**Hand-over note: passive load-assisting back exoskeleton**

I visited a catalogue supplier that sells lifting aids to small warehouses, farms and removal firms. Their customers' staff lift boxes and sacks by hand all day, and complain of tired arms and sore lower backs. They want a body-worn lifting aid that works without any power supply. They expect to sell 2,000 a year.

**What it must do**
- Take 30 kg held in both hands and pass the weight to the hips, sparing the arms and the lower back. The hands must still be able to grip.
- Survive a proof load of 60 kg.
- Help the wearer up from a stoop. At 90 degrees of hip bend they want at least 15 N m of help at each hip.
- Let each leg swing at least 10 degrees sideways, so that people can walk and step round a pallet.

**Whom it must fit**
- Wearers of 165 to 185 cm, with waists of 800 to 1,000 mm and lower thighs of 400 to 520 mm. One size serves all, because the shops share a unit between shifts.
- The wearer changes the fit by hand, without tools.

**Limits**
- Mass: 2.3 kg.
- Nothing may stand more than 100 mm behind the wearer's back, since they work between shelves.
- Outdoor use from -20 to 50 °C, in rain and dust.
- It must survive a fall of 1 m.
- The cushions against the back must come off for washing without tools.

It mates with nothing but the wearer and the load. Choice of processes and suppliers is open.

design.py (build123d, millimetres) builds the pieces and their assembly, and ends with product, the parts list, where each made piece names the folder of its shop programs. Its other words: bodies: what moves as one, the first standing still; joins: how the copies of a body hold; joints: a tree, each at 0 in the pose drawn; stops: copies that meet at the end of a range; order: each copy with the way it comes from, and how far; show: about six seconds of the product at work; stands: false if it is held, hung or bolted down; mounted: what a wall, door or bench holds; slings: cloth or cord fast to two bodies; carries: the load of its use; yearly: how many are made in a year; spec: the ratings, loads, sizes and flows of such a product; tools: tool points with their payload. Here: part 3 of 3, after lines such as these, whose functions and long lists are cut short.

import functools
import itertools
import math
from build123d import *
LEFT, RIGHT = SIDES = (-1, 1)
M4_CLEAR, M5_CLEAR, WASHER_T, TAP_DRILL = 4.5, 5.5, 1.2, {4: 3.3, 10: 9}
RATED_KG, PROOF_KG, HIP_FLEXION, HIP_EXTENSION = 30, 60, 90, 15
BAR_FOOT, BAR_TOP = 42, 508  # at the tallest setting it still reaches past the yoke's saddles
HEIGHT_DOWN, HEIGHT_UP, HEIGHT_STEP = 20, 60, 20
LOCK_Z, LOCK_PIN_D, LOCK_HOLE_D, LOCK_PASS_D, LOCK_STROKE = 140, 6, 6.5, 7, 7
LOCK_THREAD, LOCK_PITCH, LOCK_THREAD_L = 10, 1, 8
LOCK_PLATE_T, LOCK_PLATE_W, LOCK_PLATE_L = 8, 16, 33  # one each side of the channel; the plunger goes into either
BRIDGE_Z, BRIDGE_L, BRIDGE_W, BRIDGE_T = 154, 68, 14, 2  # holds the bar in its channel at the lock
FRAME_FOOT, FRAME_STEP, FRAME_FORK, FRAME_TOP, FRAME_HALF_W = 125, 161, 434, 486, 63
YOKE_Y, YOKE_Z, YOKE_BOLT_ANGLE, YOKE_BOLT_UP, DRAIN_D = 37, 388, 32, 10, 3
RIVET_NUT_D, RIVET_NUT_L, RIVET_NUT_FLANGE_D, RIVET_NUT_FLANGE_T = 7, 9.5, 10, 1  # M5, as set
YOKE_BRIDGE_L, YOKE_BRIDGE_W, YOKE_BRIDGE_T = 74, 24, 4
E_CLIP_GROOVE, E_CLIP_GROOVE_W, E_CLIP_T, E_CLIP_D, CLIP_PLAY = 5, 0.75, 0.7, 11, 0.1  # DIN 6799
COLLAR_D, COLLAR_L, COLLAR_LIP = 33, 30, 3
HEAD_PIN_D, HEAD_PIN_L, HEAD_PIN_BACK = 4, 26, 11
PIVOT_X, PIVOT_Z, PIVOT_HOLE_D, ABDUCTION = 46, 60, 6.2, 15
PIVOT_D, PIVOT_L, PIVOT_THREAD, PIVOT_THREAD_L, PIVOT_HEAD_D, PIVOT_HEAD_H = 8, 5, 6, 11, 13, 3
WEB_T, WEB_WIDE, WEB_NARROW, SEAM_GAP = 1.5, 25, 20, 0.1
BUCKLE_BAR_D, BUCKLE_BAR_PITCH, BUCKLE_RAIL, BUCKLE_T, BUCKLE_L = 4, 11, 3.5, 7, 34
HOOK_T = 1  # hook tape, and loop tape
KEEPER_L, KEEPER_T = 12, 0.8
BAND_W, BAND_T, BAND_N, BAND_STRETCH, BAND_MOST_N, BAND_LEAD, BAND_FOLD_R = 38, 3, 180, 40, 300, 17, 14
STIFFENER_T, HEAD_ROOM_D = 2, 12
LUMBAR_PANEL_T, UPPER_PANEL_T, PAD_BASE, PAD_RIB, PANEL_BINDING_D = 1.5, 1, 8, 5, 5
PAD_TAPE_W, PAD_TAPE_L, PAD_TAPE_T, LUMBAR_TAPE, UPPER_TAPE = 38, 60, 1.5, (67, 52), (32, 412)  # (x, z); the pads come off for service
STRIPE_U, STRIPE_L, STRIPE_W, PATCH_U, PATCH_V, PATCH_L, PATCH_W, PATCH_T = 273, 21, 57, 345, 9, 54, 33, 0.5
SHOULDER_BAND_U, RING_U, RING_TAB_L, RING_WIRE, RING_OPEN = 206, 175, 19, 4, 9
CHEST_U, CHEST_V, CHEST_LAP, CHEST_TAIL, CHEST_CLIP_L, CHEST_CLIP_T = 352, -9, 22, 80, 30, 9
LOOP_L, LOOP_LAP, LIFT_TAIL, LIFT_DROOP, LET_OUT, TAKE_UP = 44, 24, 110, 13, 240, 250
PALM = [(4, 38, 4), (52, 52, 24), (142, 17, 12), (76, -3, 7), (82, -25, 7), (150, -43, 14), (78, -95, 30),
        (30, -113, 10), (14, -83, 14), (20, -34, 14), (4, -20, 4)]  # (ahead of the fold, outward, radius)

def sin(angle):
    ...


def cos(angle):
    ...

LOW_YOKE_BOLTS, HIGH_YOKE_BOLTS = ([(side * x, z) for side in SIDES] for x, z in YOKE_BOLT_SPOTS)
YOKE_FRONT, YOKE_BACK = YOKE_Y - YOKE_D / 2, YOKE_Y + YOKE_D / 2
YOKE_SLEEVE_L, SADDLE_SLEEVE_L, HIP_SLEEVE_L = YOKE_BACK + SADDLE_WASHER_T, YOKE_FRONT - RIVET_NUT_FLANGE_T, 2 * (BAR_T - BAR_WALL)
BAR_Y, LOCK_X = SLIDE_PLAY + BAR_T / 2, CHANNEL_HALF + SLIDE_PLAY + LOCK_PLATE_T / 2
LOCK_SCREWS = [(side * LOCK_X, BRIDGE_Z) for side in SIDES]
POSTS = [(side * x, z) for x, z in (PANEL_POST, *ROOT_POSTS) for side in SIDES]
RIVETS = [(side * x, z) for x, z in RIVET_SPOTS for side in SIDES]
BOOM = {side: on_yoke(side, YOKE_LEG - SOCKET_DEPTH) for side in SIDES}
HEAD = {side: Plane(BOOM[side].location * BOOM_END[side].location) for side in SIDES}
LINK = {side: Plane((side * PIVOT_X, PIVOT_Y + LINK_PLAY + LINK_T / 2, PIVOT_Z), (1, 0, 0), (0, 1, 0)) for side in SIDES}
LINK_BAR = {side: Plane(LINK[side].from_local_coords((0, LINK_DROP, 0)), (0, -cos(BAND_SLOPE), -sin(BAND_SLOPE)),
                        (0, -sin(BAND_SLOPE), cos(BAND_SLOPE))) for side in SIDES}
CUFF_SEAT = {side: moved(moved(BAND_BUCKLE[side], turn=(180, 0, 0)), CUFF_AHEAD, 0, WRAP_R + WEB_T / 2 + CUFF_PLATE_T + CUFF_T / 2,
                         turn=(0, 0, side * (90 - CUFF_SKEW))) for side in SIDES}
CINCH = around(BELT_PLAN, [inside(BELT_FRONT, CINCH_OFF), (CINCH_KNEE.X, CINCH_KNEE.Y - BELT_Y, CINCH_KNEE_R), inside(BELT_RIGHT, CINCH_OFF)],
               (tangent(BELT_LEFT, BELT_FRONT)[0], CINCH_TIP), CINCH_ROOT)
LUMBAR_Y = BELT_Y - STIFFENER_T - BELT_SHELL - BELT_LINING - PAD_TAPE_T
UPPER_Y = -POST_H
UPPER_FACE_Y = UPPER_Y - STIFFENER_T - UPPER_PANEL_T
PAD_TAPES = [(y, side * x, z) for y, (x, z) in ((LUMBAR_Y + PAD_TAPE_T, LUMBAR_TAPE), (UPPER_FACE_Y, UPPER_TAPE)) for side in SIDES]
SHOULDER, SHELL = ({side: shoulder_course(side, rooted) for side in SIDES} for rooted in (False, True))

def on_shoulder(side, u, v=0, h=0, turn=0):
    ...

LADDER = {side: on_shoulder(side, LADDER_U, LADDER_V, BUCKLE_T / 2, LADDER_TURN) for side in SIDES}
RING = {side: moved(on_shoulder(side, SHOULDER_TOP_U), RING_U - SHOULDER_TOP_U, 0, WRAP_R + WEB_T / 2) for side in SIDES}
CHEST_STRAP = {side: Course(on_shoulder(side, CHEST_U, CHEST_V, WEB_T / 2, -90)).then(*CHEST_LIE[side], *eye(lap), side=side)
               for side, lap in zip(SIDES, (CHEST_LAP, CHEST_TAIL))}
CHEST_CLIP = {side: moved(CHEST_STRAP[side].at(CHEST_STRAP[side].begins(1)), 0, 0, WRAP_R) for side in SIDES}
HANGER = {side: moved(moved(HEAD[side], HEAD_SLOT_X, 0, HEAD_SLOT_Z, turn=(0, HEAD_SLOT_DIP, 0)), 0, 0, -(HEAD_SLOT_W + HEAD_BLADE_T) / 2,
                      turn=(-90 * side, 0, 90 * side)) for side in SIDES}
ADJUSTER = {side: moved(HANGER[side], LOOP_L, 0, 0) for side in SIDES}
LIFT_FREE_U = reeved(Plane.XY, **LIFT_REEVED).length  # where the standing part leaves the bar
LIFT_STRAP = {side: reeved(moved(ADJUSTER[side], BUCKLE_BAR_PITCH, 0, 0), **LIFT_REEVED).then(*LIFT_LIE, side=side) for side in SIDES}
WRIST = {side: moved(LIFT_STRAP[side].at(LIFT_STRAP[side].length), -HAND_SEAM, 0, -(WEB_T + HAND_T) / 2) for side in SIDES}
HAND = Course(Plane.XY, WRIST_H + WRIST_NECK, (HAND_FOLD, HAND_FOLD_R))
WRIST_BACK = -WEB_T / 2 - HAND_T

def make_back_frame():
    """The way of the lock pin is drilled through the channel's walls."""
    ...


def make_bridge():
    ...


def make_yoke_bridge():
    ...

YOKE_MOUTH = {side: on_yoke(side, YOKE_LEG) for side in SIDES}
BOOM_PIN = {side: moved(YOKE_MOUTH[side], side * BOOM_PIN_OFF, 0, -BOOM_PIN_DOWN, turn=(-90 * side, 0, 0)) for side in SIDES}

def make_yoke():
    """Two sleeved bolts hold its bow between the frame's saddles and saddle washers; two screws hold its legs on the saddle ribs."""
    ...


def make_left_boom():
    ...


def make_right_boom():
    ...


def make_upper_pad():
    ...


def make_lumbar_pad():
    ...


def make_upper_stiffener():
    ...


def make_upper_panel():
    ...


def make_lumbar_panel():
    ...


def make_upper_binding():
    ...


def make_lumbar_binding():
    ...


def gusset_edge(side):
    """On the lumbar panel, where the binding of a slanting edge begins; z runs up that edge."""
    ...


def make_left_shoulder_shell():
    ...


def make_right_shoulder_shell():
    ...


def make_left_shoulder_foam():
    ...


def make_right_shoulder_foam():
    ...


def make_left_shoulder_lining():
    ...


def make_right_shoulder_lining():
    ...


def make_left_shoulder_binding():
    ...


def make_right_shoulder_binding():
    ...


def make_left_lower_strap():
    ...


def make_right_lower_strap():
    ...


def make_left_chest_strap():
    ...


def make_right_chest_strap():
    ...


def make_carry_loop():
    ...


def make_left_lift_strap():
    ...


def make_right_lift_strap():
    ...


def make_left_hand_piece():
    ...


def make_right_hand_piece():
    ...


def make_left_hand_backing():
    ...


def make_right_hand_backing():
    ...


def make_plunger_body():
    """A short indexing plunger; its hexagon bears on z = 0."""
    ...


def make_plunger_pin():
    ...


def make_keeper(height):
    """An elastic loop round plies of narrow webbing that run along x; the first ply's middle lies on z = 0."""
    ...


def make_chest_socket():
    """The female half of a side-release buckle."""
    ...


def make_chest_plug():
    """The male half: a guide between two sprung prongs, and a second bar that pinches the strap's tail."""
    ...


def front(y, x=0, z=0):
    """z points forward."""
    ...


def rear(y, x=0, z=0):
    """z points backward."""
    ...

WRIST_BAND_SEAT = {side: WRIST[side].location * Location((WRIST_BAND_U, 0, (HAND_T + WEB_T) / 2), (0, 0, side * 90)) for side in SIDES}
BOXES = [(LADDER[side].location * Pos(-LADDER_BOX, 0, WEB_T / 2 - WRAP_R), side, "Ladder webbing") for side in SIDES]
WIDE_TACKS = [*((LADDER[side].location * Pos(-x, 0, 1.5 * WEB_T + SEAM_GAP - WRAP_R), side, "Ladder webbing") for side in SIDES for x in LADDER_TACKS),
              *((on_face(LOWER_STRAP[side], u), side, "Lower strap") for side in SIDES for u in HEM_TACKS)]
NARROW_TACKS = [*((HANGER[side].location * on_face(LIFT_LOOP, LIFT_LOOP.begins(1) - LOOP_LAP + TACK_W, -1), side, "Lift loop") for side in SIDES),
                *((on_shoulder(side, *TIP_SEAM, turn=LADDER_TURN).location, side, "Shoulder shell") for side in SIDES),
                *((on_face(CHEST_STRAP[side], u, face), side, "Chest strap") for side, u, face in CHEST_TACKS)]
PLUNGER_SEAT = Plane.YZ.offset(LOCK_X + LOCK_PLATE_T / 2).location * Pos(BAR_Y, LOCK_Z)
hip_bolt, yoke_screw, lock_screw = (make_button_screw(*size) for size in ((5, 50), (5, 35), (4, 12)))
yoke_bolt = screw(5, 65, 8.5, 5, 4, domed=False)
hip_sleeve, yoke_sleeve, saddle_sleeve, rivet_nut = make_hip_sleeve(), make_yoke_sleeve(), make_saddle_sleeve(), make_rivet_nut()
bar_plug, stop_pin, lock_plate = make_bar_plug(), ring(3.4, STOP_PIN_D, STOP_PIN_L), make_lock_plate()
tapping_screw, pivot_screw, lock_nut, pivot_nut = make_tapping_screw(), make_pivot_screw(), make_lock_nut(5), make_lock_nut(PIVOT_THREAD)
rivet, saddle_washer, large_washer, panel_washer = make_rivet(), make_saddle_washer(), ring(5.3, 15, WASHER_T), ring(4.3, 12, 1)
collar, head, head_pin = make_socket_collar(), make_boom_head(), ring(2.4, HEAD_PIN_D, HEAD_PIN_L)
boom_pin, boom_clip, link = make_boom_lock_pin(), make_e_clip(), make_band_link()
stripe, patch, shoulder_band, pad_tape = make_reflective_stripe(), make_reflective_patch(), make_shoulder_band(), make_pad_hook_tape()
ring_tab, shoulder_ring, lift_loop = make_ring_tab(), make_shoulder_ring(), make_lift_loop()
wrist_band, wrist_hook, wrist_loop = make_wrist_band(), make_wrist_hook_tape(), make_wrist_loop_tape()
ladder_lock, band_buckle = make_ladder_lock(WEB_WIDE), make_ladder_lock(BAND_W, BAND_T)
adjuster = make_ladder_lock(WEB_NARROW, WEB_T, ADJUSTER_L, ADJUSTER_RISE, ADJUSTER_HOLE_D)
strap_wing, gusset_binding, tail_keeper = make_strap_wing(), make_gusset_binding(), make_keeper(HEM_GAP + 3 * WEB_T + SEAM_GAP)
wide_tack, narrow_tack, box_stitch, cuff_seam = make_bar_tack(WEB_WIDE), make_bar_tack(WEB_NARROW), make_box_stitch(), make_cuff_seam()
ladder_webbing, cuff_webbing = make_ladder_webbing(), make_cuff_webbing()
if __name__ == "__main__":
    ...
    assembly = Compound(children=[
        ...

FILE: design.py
        *[front(y, x, z) * Rot(0, 0, 90) * pad_tape for y, x, z in PAD_TAPES],  # Pad hook tape
        front(LUMBAR_Y) * make_lumbar_panel(),  # Lumbar panel-1
        *[front(LUMBAR_Y) * gusset_edge(side) * gusset_binding for side in SIDES],  # Gusset binding
        front(LUMBAR_Y - LUMBAR_PANEL_T) * make_lumbar_binding(),  # Lumbar binding-1
        front(LUMBAR_Y - LUMBAR_PANEL_T) * make_lumbar_pad(),  # Lumbar pad-1
        front(0) * make_back_frame(),  # Back frame-1
        front(0, 0, BRIDGE_Z) * make_bridge(),  # Bridge-1
        *[front(-BRIDGE_T, x, z) * lock_screw for x, z in LOCK_SCREWS],  # Lock plate screw, thread lock
        *[Plane.YZ.offset(x - LOCK_PLATE_T / 2).location * Pos(BAR_Y, LOCK_Z) * lock_plate for x, _ in LOCK_SCREWS],  # Lock plate
        PLUNGER_SEAT * make_plunger_body(),  # Plunger body-1
        PLUNGER_SEAT * make_plunger_pin(),  # Plunger pin-1
        Location() * make_yoke(),  # Yoke-1
        front(0, 0, LOW_YOKE_BOLTS[0][1]) * make_yoke_bridge(),  # Yoke bridge-1
        *[rear(0, x, z) * yoke_sleeve for x, z in LOW_YOKE_BOLTS],  # Yoke sleeve
        *[rear(YOKE_BACK, *spot) * Rot(0, 0, s * (90 - YOKE_BOLT_ANGLE)) * saddle_washer for s, spot in zip(SIDES, LOW_YOKE_BOLTS)],  # Saddle washer
        *[rear(YOKE_SLEEVE_L, x, z) * large_washer for x, z in LOW_YOKE_BOLTS],  # Yoke washer
        *[rear(YOKE_SLEEVE_L + WASHER_T, x, z) * yoke_bolt for x, z in LOW_YOKE_BOLTS],  # Yoke bolt
        *[front(-YOKE_BRIDGE_T, x, z) * lock_nut for x, z in LOW_YOKE_BOLTS],  # Yoke nut
        *[front(YOKE_FRONT, x, z) * rivet_nut for x, z in HIGH_YOKE_BOLTS],  # Rivet nut
        *[rear(0, x, z) * saddle_sleeve for x, z in HIGH_YOKE_BOLTS],  # Saddle sleeve
        *[front(0, x, z) * large_washer for x, z in HIGH_YOKE_BOLTS],  # Yoke washer
        *[front(-WASHER_T, x, z) * yoke_screw for x, z in HIGH_YOKE_BOLTS],  # Yoke screw, thread lock
        *[YOKE_MOUTH[side].location * Rot(0, 0, -90 * side) * collar for side in SIDES],  # Socket collar
        *[BOOM_PIN[side].location * Pos(0, 0, COLLAR_D / 2) * boom_pin for side in SIDES],  # Boom lock pin
        *[BOOM_PIN[side].location * Pos(0, 0, -COLLAR_D / 2 - CLIP_PLAY - E_CLIP_T) * boom_clip for side in SIDES],  # Boom pin clip
        BOOM[LEFT].location * make_left_boom(),  # Left boom-1
        BOOM[RIGHT].location * make_right_boom(),  # Right boom-1
        *[HEAD[side].location * head for side in SIDES],  # Boom head
        *[HEAD[side].location * Location((-HEAD_PIN_BACK, HEAD_PIN_L / 2, 0), (90, 0, 0)) * head_pin for side in SIDES],  # Head pin
        front(UPPER_Y) * make_upper_stiffener(),  # Upper stiffener-1
        front(UPPER_Y - STIFFENER_T) * make_upper_panel(),  # Upper panel-1
        front(UPPER_Y) * make_upper_binding(),  # Upper binding-1
        *[front(UPPER_Y - STIFFENER_T, x, z) * panel_washer for x, z in POSTS],  # Panel washer
        *[front(UPPER_Y - STIFFENER_T - 1, x, z) * tapping_screw for x, z in POSTS],  # Panel screw
        front(UPPER_FACE_Y - PAD_TAPE_T) * make_upper_pad(),  # Upper pad-1
        Location() * make_left_shoulder_lining(),  # Left shoulder lining-1
        Location() * make_right_shoulder_lining(),  # Right shoulder lining-1
        Location() * make_left_shoulder_foam(),  # Left shoulder foam-1
        Location() * make_right_shoulder_foam(),  # Right shoulder foam-1
        Location() * make_left_shoulder_shell(),  # Left shoulder shell-1
        Location() * make_right_shoulder_shell(),  # Right shoulder shell-1
        Location() * make_left_shoulder_binding(),  # Left shoulder binding-1
        Location() * make_right_shoulder_binding(),  # Right shoulder binding-1
        Location() * make_carry_loop(),  # Carry loop-1
        *[on_shoulder(side, STRIPE_U).location * stripe for side in SIDES],  # Reflective stripe
        *[on_shoulder(side, PATCH_U, PATCH_V).location * patch for side in SIDES],  # Reflective patch
        *[on_shoulder(side, SHOULDER_BAND_U, turn=90).location * shoulder_band for side in SIDES],  # Shoulder band
        *[RING[side].location * ring_tab for side in SIDES],  # Ring tab
        *[RING[side].location * shoulder_ring for side in SIDES],  # Shoulder ring
        *[LADDER[side].location * Rot(0, 0, 180) * ladder_webbing for side in SIDES],  # Ladder webbing
        *[LADDER[side].location * ladder_lock for side in SIDES],  # Ladder lock
        Location() * make_left_lower_strap(),  # Left lower strap-1
        Location() * make_right_lower_strap(),  # Right lower strap-1
        Location() * make_left_chest_strap(),  # Left chest strap-1
        Location() * make_right_chest_strap(),  # Right chest strap-1
        CHEST_CLIP[LEFT].location * make_chest_socket(),  # Chest buckle socket-1
        CHEST_CLIP[RIGHT].location * make_chest_plug(),  # Chest buckle plug-1
        *[HANGER[side].location * lift_loop for side in SIDES],  # Lift loop
        *[ADJUSTER[side].location * adjuster for side in SIDES],  # Lift adjuster
        Location() * make_left_lift_strap(),  # Left lift strap-1
        Location() * make_right_lift_strap(),  # Right lift strap-1
        WRIST[LEFT].location * make_left_hand_piece(),  # Left hand piece-1
        WRIST[RIGHT].location * make_right_hand_piece(),  # Right hand piece-1
        WRIST[LEFT].location * make_left_hand_backing(),  # Left hand backing-1

        WRIST[RIGHT].location * make_right_hand_backing(),  # Right hand backing-1
        *[WRIST_BAND_SEAT[side] * wrist_band for side in SIDES],  # Wrist band
        *[WRIST_BAND_SEAT[side] * Pos(0, 0, WRIST_BACK - HOOK_T) * wrist_loop for side in SIDES],  # Wrist loop tape
        *[WRIST_BAND_SEAT[side] * Pos(0, 0, WRIST_BACK - 2 * HOOK_T) * wrist_hook for side in SIDES],  # Wrist hook tape
        *[LIFT_STRAP[side].at(LIFT_STRAP[side].begins(4) - KEEPER_L / 2).location * Rot(180, 0, 0) * tail_keeper for side in SIDES],  # Tail keeper
        CHEST_STRAP[RIGHT].at(CHEST_STRAP[RIGHT].begins(1) - CHEST_TAIL + KEEPER_L).location * make_keeper(2 * WEB_T + SEAM_GAP),  # Chest keeper-1
        *[seat * box_stitch for seat, *_ in BOXES],  # Box stitch
        *[seat * wide_tack for seat, *_ in WIDE_TACKS],  # Wide bar tack
        *[seat * narrow_tack for seat, *_ in NARROW_TACKS],  # Narrow bar tack
    ])


# ---------------------------------------------------------------- product
CAMO, MESH, WEBBING, BINDING, BLACK_CLOTH = "#a08a72 fabric", "#94795a fabric", "#98786a fabric", "#8f7660 fabric", "#262827 fabric"
BLACK, TAN, CARBON = "#2a2e2e plastic", "#94795f plastic", "#4a5256 plastic"


def made(material, finish, *names):
    return {name: {"folder": name.lower().replace(" ", "_"), "material": material, "finish": finish} for name in names}


def bought(what, material, finish, *names, **more):
    return {name: {"bought": what, "material": material, "finish": finish, **more} for name in names}


def thread(male, d, pitch, start, end):
    return {"male": male, "d": d, "pitch": pitch, "from": [0, 0, start], "to": [0, 0, end]}


PLUNGER = "short indexing plunger with knob, pin 6 x 7, M10x1 x 8"
PIECES = {
    **made("aluminium 6061-T6", "#2a2e2e anodised aluminium", "Lock plate", "Yoke", "Yoke bridge", "Left boom", "Right boom", "Hip lever"),
    **made("aluminium 6061-T6", "anodised aluminium", "Yoke sleeve", "Saddle sleeve", "Hip sleeve"),
    **made("aluminium 5052-H32", "#2a2e2e anodised aluminium", "Hip plate"),
    **made("aluminium 6061-T6", "#5a6266 anodised aluminium", "Spine bar"),
    **made("stainless steel 304", "stainless steel", "Bridge"),
    **made("PA6-GF30", CARBON, "Back frame"),
    **made("PA6-GF30", BLACK, "Boom head", "Socket collar", "Band link"),
    **made("PP", BLACK, "Upper stiffener"),
    **made("PP", TAN, "Belt stiffener", "Cuff stiffener"),
    # The pads and the belt's lining are foam faced with mesh; upper pad and hip cover are backed with loop cloth
    **made("foam", "#303434 fabric", "Upper pad", "Lumbar pad", "Hip cover"),
    **made("foam", MESH, "Belt lining", "Left shoulder foam", "Right shoulder foam", "Cuff foam"),
    **made("fabric", MESH, "Left shoulder lining", "Right shoulder lining", "Thigh cuff", "Cuff lining", "Cinch band",
           "Belt hook tape", "Belt loop tape", "Cuff hook tape", "Cuff loop tape", "Cinch hook tape"),
    **made("fabric", BINDING, "Cinch cap", "Cinch loop tape", "Strap wing"),
    **made("fabric", CAMO, "Belt shell", "Upper panel", "Lumbar panel", "Left shoulder shell", "Right shoulder shell"),
    **made("fabric", "#a9adb0 fabric", "Reflective stripe", "Reflective patch"),
    **made("fabric", WEBBING, "Shoulder band", "Ring tab", "Ladder webbing", "Left lower strap", "Right lower strap",
           "Left chest strap", "Right chest strap", "Carry loop", "Lift loop", "Left lift strap", "Right lift strap"),
    **made("fabric", "#74594b fabric", "Wrist band"),  # woven elastic
    **made("fabric", BLACK_CLOTH, "Left pull tab", "Right pull tab", "Cuff webbing", "Pad hook tape", "Wrist hook tape", "Wrist loop tape",
           "Cover hook tape", "Left hand backing", "Right hand backing"),
    **made("fabric", BLACK_CLOTH, "Left hand piece", "Right hand piece"),  # neoprene cloth with a gripping face
    **bought(f"heavy elastic webbing {BAND_W} x {BAND_T}, latex threads, {BAND_N} N at {BAND_STRETCH} % stretch, 80 g a metre, hot-cut to length",
             "fabric", BLACK_CLOTH, "Left leg band", "Right leg band", grams=53),
    **bought("binding tape 25 mm, 12 g a metre", "fabric", BINDING, "Belt binding", grams=28),
    **bought("binding tape 25 mm, 12 g a metre", "fabric", BINDING, "Cuff binding", grams=18),
    **bought("binding tape 20 mm, 10 g a metre", "fabric", BINDING, "Cinch binding", grams=6),
    **bought("binding tape 20 mm, 10 g a metre", "fabric", CAMO, "Left shoulder binding", "Right shoulder binding", grams=10),
    **bought("binding tape 15 mm, 7 g a metre", "fabric", CAMO, "Upper binding", grams=5),
    **bought("binding tape 15 mm, 7 g a metre", "fabric", "#b0a498 fabric", "Lumbar binding", grams=4),
    **bought("binding tape 15 mm, 7 g a metre", "fabric", BINDING, "Gusset binding", grams=0.7),
    **bought("elastic keeper for 20 mm webbing, three plies", "fabric", WEBBING, "Tail keeper"),
    **bought("elastic keeper for 20 mm webbing, two plies", "fabric", WEBBING, "Chest keeper"),
    **bought("bonded polyester thread, tex 70", "fabric", "#7a6150 fabric", "Box stitch", "Wide bar tack", "Narrow bar tack", "Cuff seam"),
    **bought("ladder lock for 25 mm webbing", "acetal (POM)", TAN, "Ladder lock"),
    **bought("load-rated ladder lock for 38 mm webbing, 1.5 kN", "PA6-GF30", BLACK, "Band buckle"),
    **bought("load-rated ladder adjuster for 20 mm webbing, 1.5 kN", "PA6-GF30", BLACK, "Lift adjuster"),
    **bought("oval loop for 25 mm webbing", "acetal (POM)", TAN, "Shoulder ring"),
    **bought("side-release buckle for 20 mm webbing, socket", "acetal (POM)", TAN, "Chest buckle socket"),
    **bought("side-release buckle for 20 mm webbing, adjustable plug", "acetal (POM)", TAN, "Chest buckle plug"),
    **bought("self-adhesive label 39 x 62", "PET", "white plastic", "Label"),
    **bought(PLUNGER, "stainless steel 303", "stainless steel", "Plunger body", threads=[thread(True, LOCK_THREAD, LOCK_PITCH, 0, -LOCK_THREAD_L)]),
    **bought(PLUNGER, "stainless steel 303", BLACK, "Plunger pin", grams=12),  # its knob is nylon
    **bought("clevis pin 6 x 36 with a groove for a DIN 6799 clip", "stainless steel 303", "stainless steel", "Boom lock pin"),
    **bought("spring pin ISO 8752 4 x 26", "stainless spring steel 301", "stainless steel", "Head pin"),
    **bought("spring pin ISO 8752 5 x 50", "stainless spring steel 301", "stainless steel", "Stop pin"),
    **bought("ribbed insert for tube 40 x 20 x 3", "LDPE", BLACK, "Bar plug"),
    **bought("blind rivet nut M5, flat head, knurled, grip 0.5 to 3", "stainless steel 304", "stainless steel", "Rivet nut", set=True,
             threads=[thread(False, 5, 0.8, RIVET_NUT_FLANGE_T, -RIVET_NUT_L)]),
    **bought("low-head shoulder screw 8 x 5, M6 x 11", "stainless steel 304", "stainless steel", "Pivot screw",
             threads=[thread(True, PIVOT_THREAD, 1, 0, -PIVOT_THREAD_L)]),
    **bought("nylon saddle washer M8, 20 across, for tube of 25 to 30", "PA6", BLACK, "Saddle washer"),
    **bought("large washer ISO 7093 M5", "stainless steel 304", "stainless steel", "Yoke washer"),
    **bought("large washer ISO 7093 M4", "stainless steel 304", "stainless steel", "Panel washer"),
    **bought("RIVET 5x5", "aluminium 5052-H32", "aluminium", "Belt rivet"),
    **{name: {"bought": size, "material": "stainless steel 304", "finish": "stainless steel"} for name, size in {
        "Hip bolt": "ISO7380 M5x50", "Yoke bolt": "ISO4762 M5x65", "Yoke screw, thread lock": "ISO7380 M5x35",
        "Hip nut": "ISO7040 M5", "Yoke nut": "ISO7040 M5", "Pivot nut": "ISO7040 M6",
        "Lock plate screw, thread lock": "ISO7380 M4x12", "Panel screw": "TAPPING 4.2x16"}.items()},
    "Boom pin clip": {"bought": "DIN6799 5", "material": "stainless spring steel 301", "finish": "stainless steel"},
}
HANDS = {LEFT: "Left", RIGHT: "Right"}


def copies(name, *numbers):
    return [f"{name}-{n}" for n in numbers]


def first(*names):
    return [f"{name}-1" for name in names]


def every(name, count):
    return copies(name, *range(1, count + 1))


def one(side, name):
    """The copy on that side, of a piece that both sides share or of a handed one."""
    return f"{name}-{SIDES.index(side) + 1}" if name in PIECES else f"{HANDS[side]} {name.lower()}-1"


def of(side, *names):
    return [one(side, name) for name in names]


def both(*names):
    return [copy for side in SIDES for copy in of(side, *names)]


def put(pieces, way, travel):
    return {"put": pieces if isinstance(pieces, list) else [pieces], "from": list(way), "travel": travel}


def laid(how, *pieces):
    return [{"put": [piece], "in_place": how} for piece in pieces]


def pair(joint, *values):
    """One value for both limbs, or the left one's and the right one's."""
    return {f"{HANDS[side].lower()} {joint}": value for side, value in zip(SIDES, values * 2)}


AHEAD, BEHIND, ABOVE, BELOW, ASIDE = (0, -1, 0), (0, 1, 0), (0, 0, 1), (0, 0, -1), {side: (side, 0, 0) for side in SIDES}
HARNESS = ("Shoulder lining", "Shoulder foam", "Shoulder shell", "Shoulder binding", "Reflective stripe", "Reflective patch", "Shoulder band",
           "Ring tab", "Shoulder ring", "Ladder webbing", "Ladder lock", "Lower strap", "Chest strap")

BODIES = {
    "pelvis": first("Spine bar"),
    "back": [*first("Back frame", "Bridge", "Plunger body", "Yoke", "Yoke bridge", "Upper stiffener", "Upper panel",
                    "Upper binding", "Upper pad", "Carry loop", "Chest buckle socket", "Chest buckle plug", "Chest keeper"),
             *copies("Pad hook tape", 3, 4), *every("Yoke washer", 4),
             *both("Lock plate", "Lock plate screw, thread lock", "Yoke sleeve", "Saddle washer", "Yoke bolt", "Yoke nut",
                   "Rivet nut", "Saddle sleeve", "Yoke screw, thread lock"),
             *every("Panel washer", len(POSTS)), *every("Panel screw", len(POSTS)),
             *both("Socket collar", "Boom lock pin", "Boom pin clip", "Boom", "Boom head", "Head pin", *HARNESS)],
    "lock pin": first("Plunger pin"),
}
HANDS_CLEAR = {side: {f"{HANDS[side].lower()} strap swing.tilt": -side * 10} for side in SIDES}
JOINTS = [
    {"name": "height", "type": "slide", "on": "pelvis", "moves": "back", "at": [0, BAR_Y, (FRAME_FOOT + FRAME_FORK) / 2],
     "axis": ABOVE, "range": [-HEIGHT_DOWN, HEIGHT_UP],
     "after": {"height lock": LOCK_STROKE, **HANDS_CLEAR[LEFT], **HANDS_CLEAR[RIGHT]}, "holds_by": first("Plunger pin", "Spine bar")},
    {"name": "height lock", "type": "slide", "on": "back", "moves": "lock pin", "at": PLUNGER_SEAT.position, "axis": ASIDE[RIGHT],
     "range": [0, LOCK_STROKE], "holds_by": first("Plunger body", "Plunger pin")},
]
STOPS = [{"joint": "height", "at": end, "between": [pin, "Back frame-1"]} for end, pin in zip((-HEIGHT_DOWN, HEIGHT_UP), every("Stop pin", 2))]
SLINGS = []
JOINS = [
    ["Label-1", "Spine bar-1", "glue"],
    *([copy, "Spine bar-1", "press"] for copy in both("Bar plug", "Stop pin")),
    *([copy, "Yoke-1", "crimp"] for copy in both("Rivet nut")),
    [*first("Cover hook tape", "Hip lever"), "glue"],
    [*first("Cover hook tape", "Hip cover"), "glue"],  # the cover holds by hook and loop, and pulls off by hand
    *([*first(a, b), "sew"] for a, b in (
        ("Belt shell", "Belt stiffener"), ("Belt lining", "Belt shell"), ("Belt binding", "Belt lining"), ("Belt hook tape", "Belt lining"),
        ("Belt loop tape", "Belt shell"), ("Cinch binding", "Cinch band"), ("Cinch cap", "Cinch band"), ("Cinch hook tape", "Cinch band"),
        ("Cinch band", "Belt stiffener"), ("Cinch loop tape", "Belt shell"), ("Lumbar binding", "Lumbar panel"),
        ("Chest keeper", "Right chest strap"),
        ("Upper binding", "Upper panel"), ("Upper panel", "Upper stiffener"))),
    [*first("Lumbar pad", "Lumbar panel"), "glue"],
    [*first("Chest buckle socket", "Left chest strap"), "sew"],  # it hangs in a sewn eye
    [*first("Chest buckle plug", "Right chest strap"), "tie"],  # reeved through the plug, and set by its tail
]
for hooks, ground, pad in zip(every("Pad hook tape", 4), first("Belt lining") * 2 + first("Upper panel") * 2,
                              first("Lumbar panel") * 2 + first("Upper pad") * 2):
    JOINS += [[hooks, ground, "sew"], [hooks, pad, "glue"]]  # the pad holds by hook and loop, and pulls off by hand
for side in SIDES:
    limb = HANDS[side].lower()
    BODIES[f"{limb} hip"] = of(side, "Band link")
    BODIES[f"{limb} thigh"] = of(side, "Leg band", "Band buckle", "Cuff webbing", "Cuff stiffener", "Thigh cuff", "Cuff foam", "Cuff lining",
                                 "Cuff binding", "Cuff hook tape", "Cuff loop tape", "Cuff seam", "Pull tab")
    BODIES[f"{limb} hanger"] = of(side, "Lift loop", "Lift adjuster", "Tail keeper")
    BODIES[f"{limb} hand"] = of(side, "Lift strap", "Hand piece", "Hand backing", "Wrist band", "Wrist hook tape", "Wrist loop tape")
    take_up = ADJUSTER[side].from_local_coords((BUCKLE_BAR_PITCH, 0, 0)) - LIFT_STRAP[side].at(LIFT_FREE_U + TAKE_UP).origin
    root = LINK_BAR[side].origin
    across = (CUFF_SEAT[side].origin - root).cross(Vector(ABOVE)).normalized()
    JOINTS += [
        {"name": f"{limb} hip abduction", "type": "hinge", "on": "pelvis", "moves": f"{limb} hip", "at": LINK[side].origin,
         "axis": [0, -side, 0], "range": [-ABDUCTION, ABDUCTION],
         "after": {f"{limb} hip flexion": -HIP_FLEXION}, "holds_by": "load", "lifted": True},
        # Worn, the thigh turns about the wearer's hip, ahead of the link, and the band stretches over the seat
        {"name": f"{limb} hip flexion", "type": "hinge", "on": f"{limb} hip", "moves": f"{limb} thigh", "at": root,
         "axis": across, "range": [-HIP_FLEXION - HIP_EXTENSION, 0],
         "flexes": one(side, "Leg band"), "holds_by": "load", "lifted": True},
        {"name": f"{limb} strap swing", "type": "ball", "on": "back", "moves": f"{limb} hanger", "at": HANGER[side].origin,
         "axis": ABOVE, "slack": True, "holds_by": "hand", "lifted": True},
        # The webbing runs round the adjuster's bar, and its tail grows by what is taken up; this is its working range, with no stop
        {"name": f"{limb} strap length", "type": "slide", "on": f"{limb} hanger", "moves": f"{limb} hand",
         "at": ADJUSTER[side].origin, "axis": take_up.normalized(),
         "range": [-LET_OUT, TAKE_UP], "after": HANDS_CLEAR[side], "holds_by": of(side, "Lift adjuster", "Lift strap"), "lifted": True},
    ]
    STOPS += [{"joint": f"{limb} hip abduction", "at": end, "between": [one(side, "Band link"), "Hip lever-1"]} for end in (-ABDUCTION, ABDUCTION)]
    SLINGS += [[one(side, "Lower strap"), "back", "pelvis"], [one(side, "Lift loop"), "back", f"{limb} hanger"],
               [one(side, "Lift strap"), f"{limb} hanger", f"{limb} hand"]]
    JOINS += [
        [*of(side, "Boom head", "Boom"), "glue"],
        # Toughened two-part epoxy paste, on abraded and silane-primed faces over the socket's whole depth; it is pinned wet, and cures cold.
        [one(side, "Boom"), "Yoke-1", "glue"],
        [*of(side, "Head pin", "Boom"), "press"],
        [one(side, "Shoulder shell"), "Upper stiffener-1", "sew"],  # a crossed box round the two screws
        [one(side, "Shoulder lining"), "Upper binding-1", "sew"],
        *([*of(side, "Shoulder binding", layer), "sew"] for layer in ("Shoulder shell", "Shoulder lining")),
        [one(side, "Shoulder shell"), "Carry loop-1", "sew"],
        [*of(side, "Lower strap", "Strap wing"), "sew"],  # box-stitched through the wing into the stiffener
        [one(side, "Strap wing"), "Belt stiffener-1", "sew"],
        [one(side, "Gusset binding"), "Lumbar panel-1", "sew"],
        [*of(side, "Tail keeper", "Lift adjuster"), "sew"],  # through the hole in the tab
        *([*of(side, piece, "Shoulder shell"), "sew"]
          for piece in ("Reflective stripe", "Reflective patch", "Shoulder band", "Ring tab", "Ladder webbing", "Chest strap")),
        *([*of(side, piece, "Thigh cuff"), "sew"] for piece in ("Cuff stiffener", "Cuff binding", "Cuff loop tape", "Cuff seam", "Pull tab")),
        *([*of(side, piece, "Cuff lining"), "sew"] for piece in ("Cuff binding", "Cuff hook tape")),
        [*of(side, "Cuff webbing", "Cuff stiffener"), "sew"],
        # The lift strap is box-stitched through the hand piece into its backing.
        *([*of(side, piece, "Hand piece"), "sew"] for piece in ("Lift strap", "Hand backing", "Wrist band")),
        *([*of(side, a, b), "sew"] for a, b in (("Wrist hook tape", "Wrist band"), ("Wrist loop tape", "Hand backing"))),
        # Foam is laminated to its facings.
        *([*of(side, "Cuff foam", facing), "glue"] for facing in ("Thigh cuff", "Cuff lining")),
        *([*of(side, "Shoulder foam", facing), "glue"] for facing in ("Shoulder shell", "Shoulder lining")),
        # Each of these hangs in an eye of webbing that is bar-tacked through all its layers
        *([*of(side, a, b), "sew"] for a, b in (("Shoulder ring", "Ring tab"), ("Ladder lock", "Ladder webbing"), ("Lift adjuster", "Lift loop"),
                                                ("Band buckle", "Cuff webbing"), ("Band link", "Leg band"))),
        # Each of these is reeved through its buckle, which pinches it under load, and is set by its tail
        *([*of(side, a, b), "tie"] for a, b in (("Ladder lock", "Lower strap"), ("Band buckle", "Leg band"))),
    ]
STITCHES = {f"{name}-{n}": one(side, cloth) for name, spots in (("Box stitch", BOXES), ("Wide bar tack", WIDE_TACKS), ("Narrow bar tack", NARROW_TACKS))
            for n, (_, side, cloth) in enumerate(spots, 1)}
for stitch, cloth in STITCHES.items():
    JOINS.append([stitch, cloth, "sew"])
    next(body for body in BODIES.values() if cloth in body).append(stitch)

# Cloth that is "wound" in place is sewn or laminated flat, and curled afterwards
ORDER = [
    {"put": ["Spine bar-1"]},
    put("Bar plug-1", BELOW, 15),
    put("Bar plug-2", ABOVE, 15),
    put("Stop pin-1", ASIDE[RIGHT], 60),
    {"group": "frame", "steps": [
        {"put": ["Back frame-1"]}, put(both("Saddle sleeve"), AHEAD, 30),
        {"group": "yoke", "steps": [{"put": ["Yoke-1"]}, put(both("Rivet nut"), AHEAD, 15)]},
        put("@yoke", BEHIND, 40), put(both("Yoke sleeve"), BEHIND, 60), put(both("Saddle washer"), BEHIND, 10),
        put(copies("Yoke washer", 1, 2), BEHIND, 10), put(both("Yoke bolt"), BEHIND, 70),
        put(["Yoke bridge-1", *copies("Yoke washer", 3, 4)], AHEAD, 20), put(both("Yoke nut"), AHEAD, 20),
        put(both("Yoke screw, thread lock"), AHEAD, 40)]},
    put("@frame", ABOVE, BAR_TOP - FRAME_FOOT + 15),
    put("Stop pin-2", ASIDE[RIGHT], 60),
    put("Label-1", AHEAD, 10),
    put("Bridge-1", AHEAD, 20),
    put(one(LEFT, "Lock plate"), BEHIND, 20),
    # The plunger is tightened in its plate on the bench, with thread lock; both go into the frame with the knob pulled.
    {"group": "lock", "steps": [{"put": of(RIGHT, "Lock plate")}, put(first("Plunger body", "Plunger pin"), ASIDE[RIGHT], 30)]},
    {**put("@lock", BEHIND, 30), "aside": {"Plunger pin-1": [LOCK_STROKE, 0, 0]}},
    put(both("Lock plate screw, thread lock"), AHEAD, 30),
    {"group": "belt", "steps": [
        {"put": ["Belt stiffener-1"]},
        *laid("wound", *first("Belt shell", "Belt lining", "Belt binding", "Belt loop tape", "Belt hook tape", "Cinch loop tape",
                              "Cinch band", "Cinch hook tape", "Cinch binding")),
        put("Cinch cap-1", -CINCH.planes[0].z_dir, 10), put(both("Strap wing"), BEHIND, 10), put("Hip plate-1", BEHIND, 10),
        put(every("Belt rivet", len(RIVETS)), AHEAD, 20), put(copies("Pad hook tape", 1, 2), AHEAD, 10)]},
    put("@belt", AHEAD, 40),
    put(every("Hip bolt", 4), AHEAD, 40),
    put(every("Hip sleeve", 4), BEHIND, 50),
    put("Hip lever-1", BEHIND, 30),
    put(every("Hip nut", 4), BEHIND, 20),
    {"group": "lumbar", "steps": [{"put": ["Lumbar panel-1"]}, put("Lumbar pad-1", AHEAD, 20),
                                  *laid("wound", "Lumbar binding-1", *both("Gusset binding"))]},
    put("@lumbar", AHEAD, 30),
]
for side in SIDES:
    limb, out = HANDS[side].lower(), SHOULDER[side].planes[-1].z_dir
    ORDER += [
        {"group": f"{limb} shoulder", "steps": [
            {"put": of(side, "Shoulder lining")}, *laid("wound", *of(side, "Shoulder foam", "Shoulder shell", "Shoulder binding")),
            put(of(side, "Reflective stripe", "Reflective patch"), out, 20),
            put(one(side, "Shoulder band"), RING[side].z_dir, 20),
            {"group": f"{limb} ring", "steps": [{"put": of(side, "Shoulder ring")}, *laid("threaded", one(side, "Ring tab"))]},
            put(f"@{limb} ring", RING[side].z_dir, 20),
            {"group": f"{limb} ladder", "steps": [{"put": of(side, "Ladder lock")}, *laid("threaded", one(side, "Ladder webbing"))]},
            put(f"@{limb} ladder", out, 20),
            {"group": f"{limb} chest", "steps": [{"put": first("Chest buckle " + {LEFT: "socket", RIGHT: "plug"}[side])},
                                                 *laid("threaded", one(side, "Chest strap"))]},
            put(f"@{limb} chest", out, 40)]},
    ]
ORDER += [
    {"group": "harness", "steps": [
        {"put": ["Upper stiffener-1"]}, put("Upper panel-1", AHEAD, 10), *laid("wound", "Upper binding-1"),
        put(copies("Pad hook tape", 3, 4), AHEAD, 10), put("@left shoulder", BEHIND, 20), put("@right shoulder", BEHIND, 20),
        put("Carry loop-1", BEHIND, 30)]},
    put("@harness", AHEAD, 60),
    put(every("Panel washer", len(POSTS)), AHEAD, 20),
    put(every("Panel screw", len(POSTS)), AHEAD, 25),
    put("Upper pad-1", AHEAD, 20),
    *laid("threaded", *both("Lower strap")),  # sewn to the belt before it is bolted on, and only reeved now
]
for side in SIDES:
    limb = HANDS[side].lower()
    ORDER += [
        put(one(side, "Socket collar"), BOOM[side].z_dir, 40),
        {"group": f"{limb} boom", "steps": [{"put": of(side, "Boom")}, put(one(side, "Boom head"), HEAD[side].x_dir, 30),
                                            put(one(side, "Head pin"), HEAD[side].y_dir, 35)]},
        put(f"@{limb} boom", BOOM[side].z_dir, 60),
        put(one(side, "Boom lock pin"), BOOM_PIN[side].z_dir, 45),
        put(one(side, "Boom pin clip"), -BOOM_PIN[side].x_dir, 15),
        {"group": f"{limb} buckle", "steps": [{"put": of(side, "Band buckle")}, *laid("threaded", one(side, "Cuff webbing"))]},
        {"group": f"{limb} leg", "steps": [
            {"put": of(side, "Thigh cuff")},
            *laid("wound", *of(side, "Cuff foam", "Cuff lining", "Cuff binding", "Cuff hook tape", "Cuff loop tape", "Cuff seam")),
            put(one(side, "Pull tab"), ABOVE, 20), put(one(side, "Cuff stiffener"), BELOW, 10), put(f"@{limb} buckle", BELOW, 15),
            put(one(side, "Band link"), BEHIND, 10), *laid("threaded", one(side, "Leg band"))]},
        {**put(f"@{limb} leg", BEHIND, 10), "path": [[0, 4, 0], [0, 0, -120]]},
        put(one(side, "Pivot nut"), ASIDE[side], 30),  # in a spanner, through the lever's open end
        put(one(side, "Pivot screw"), BEHIND, 30),
        put(one(side, "Lift adjuster"), BELOW, 20),
        *laid("threaded", *of(side, "Tail keeper", "Lift loop", "Lift strap")),
        {"group": f"{limb} grip", "steps": [
            {"put": of(side, "Hand piece")}, *laid("wound", one(side, "Hand backing")),
            *(put(one(side, tape_), -WRIST[side].z_dir, 10) for tape_ in ("Wrist loop tape", "Wrist hook tape"))]},
        put(f"@{limb} grip", ASIDE[side], 150),  # sewn to its strap and wrist band before the strap is reeved
        *laid("wound", one(side, "Wrist band")),
    ]
ORDER += [*laid("threaded", "Chest keeper-1", *STITCHES),  # each is sewn along with its strap
          put("Cover hook tape-1", ABOVE, 10), put("Hip cover-1", BEHIND, 40)]

product = {
    "name": "Passive load-assisting back exoskeleton",
    "yearly": 2000,
    "pieces": PIECES,
    "bodies": BODIES,
    "joins": JOINS,
    "joints": JOINTS,
    "stops": STOPS,
    "slings": SLINGS,
    "order": ORDER,
    "show": [
        {"move": {**pair("strap swing.tilt", 10, -10), **pair("hip flexion", -HIP_FLEXION), **pair("hip abduction", 8), "height lock": LOCK_STROKE},
         "seconds": 1},
        {"move": {"height": 2 * HEIGHT_STEP, **pair("hip abduction", 14, 2)}, "seconds": 0.8},
        {"move": {"height lock": 0, **pair("hip abduction", 2, 14), **pair("strap length", 50)}, "seconds": 0.7},
        {"move": {**pair("hip flexion", -20), **pair("hip abduction", 14), **pair("strap swing.lean", 35), **pair("strap swing.tilt", 7, -7)},
         "seconds": 1.3},
        {"move": {**pair("hip flexion", -HIP_FLEXION), **pair("hip abduction", 8), **pair("strap swing.lean", 20)},
         "seconds": 1.2},
        {"move": pair("hip flexion", -60, -100), "seconds": 0.5},
        {"move": pair("hip flexion", -100, -60), "seconds": 0.7},
    ],
    "tools": [{"on": one(side, "Hand piece"), "at": WRIST[side].from_local_coords(HAND.at(HAND.length + PALM[1][0]).origin),
               "payload_kg": RATED_KG / 2} for side in SIDES],
    "carries": [{"on": both("Hand piece"), "newtons": RATED_KG * 9.81}],
    "stands": False,
    "mounted": first("Belt stiffener"),  # it is worn: the wearer's hips hold the belt, and the back and shoulders the frame
    "spec": {"grams": 2300, "use": "held, outdoor", "celsius": [-20, 50], "drop_mm": 1000,
             "loads": [*({"on": copy, "newtons": PROOF_KG / 2 * 9.81, "way": BELOW} for copy in both("Boom head", "Hand piece")),
                       *({"on": one(side, "Band link"), "newtons": BAND_MOST_N, "way": [0, -sin(BAND_LEAD), -cos(BAND_LEAD)],
                          "at": LINK_BAR[side].origin} for side in SIDES)]},
}
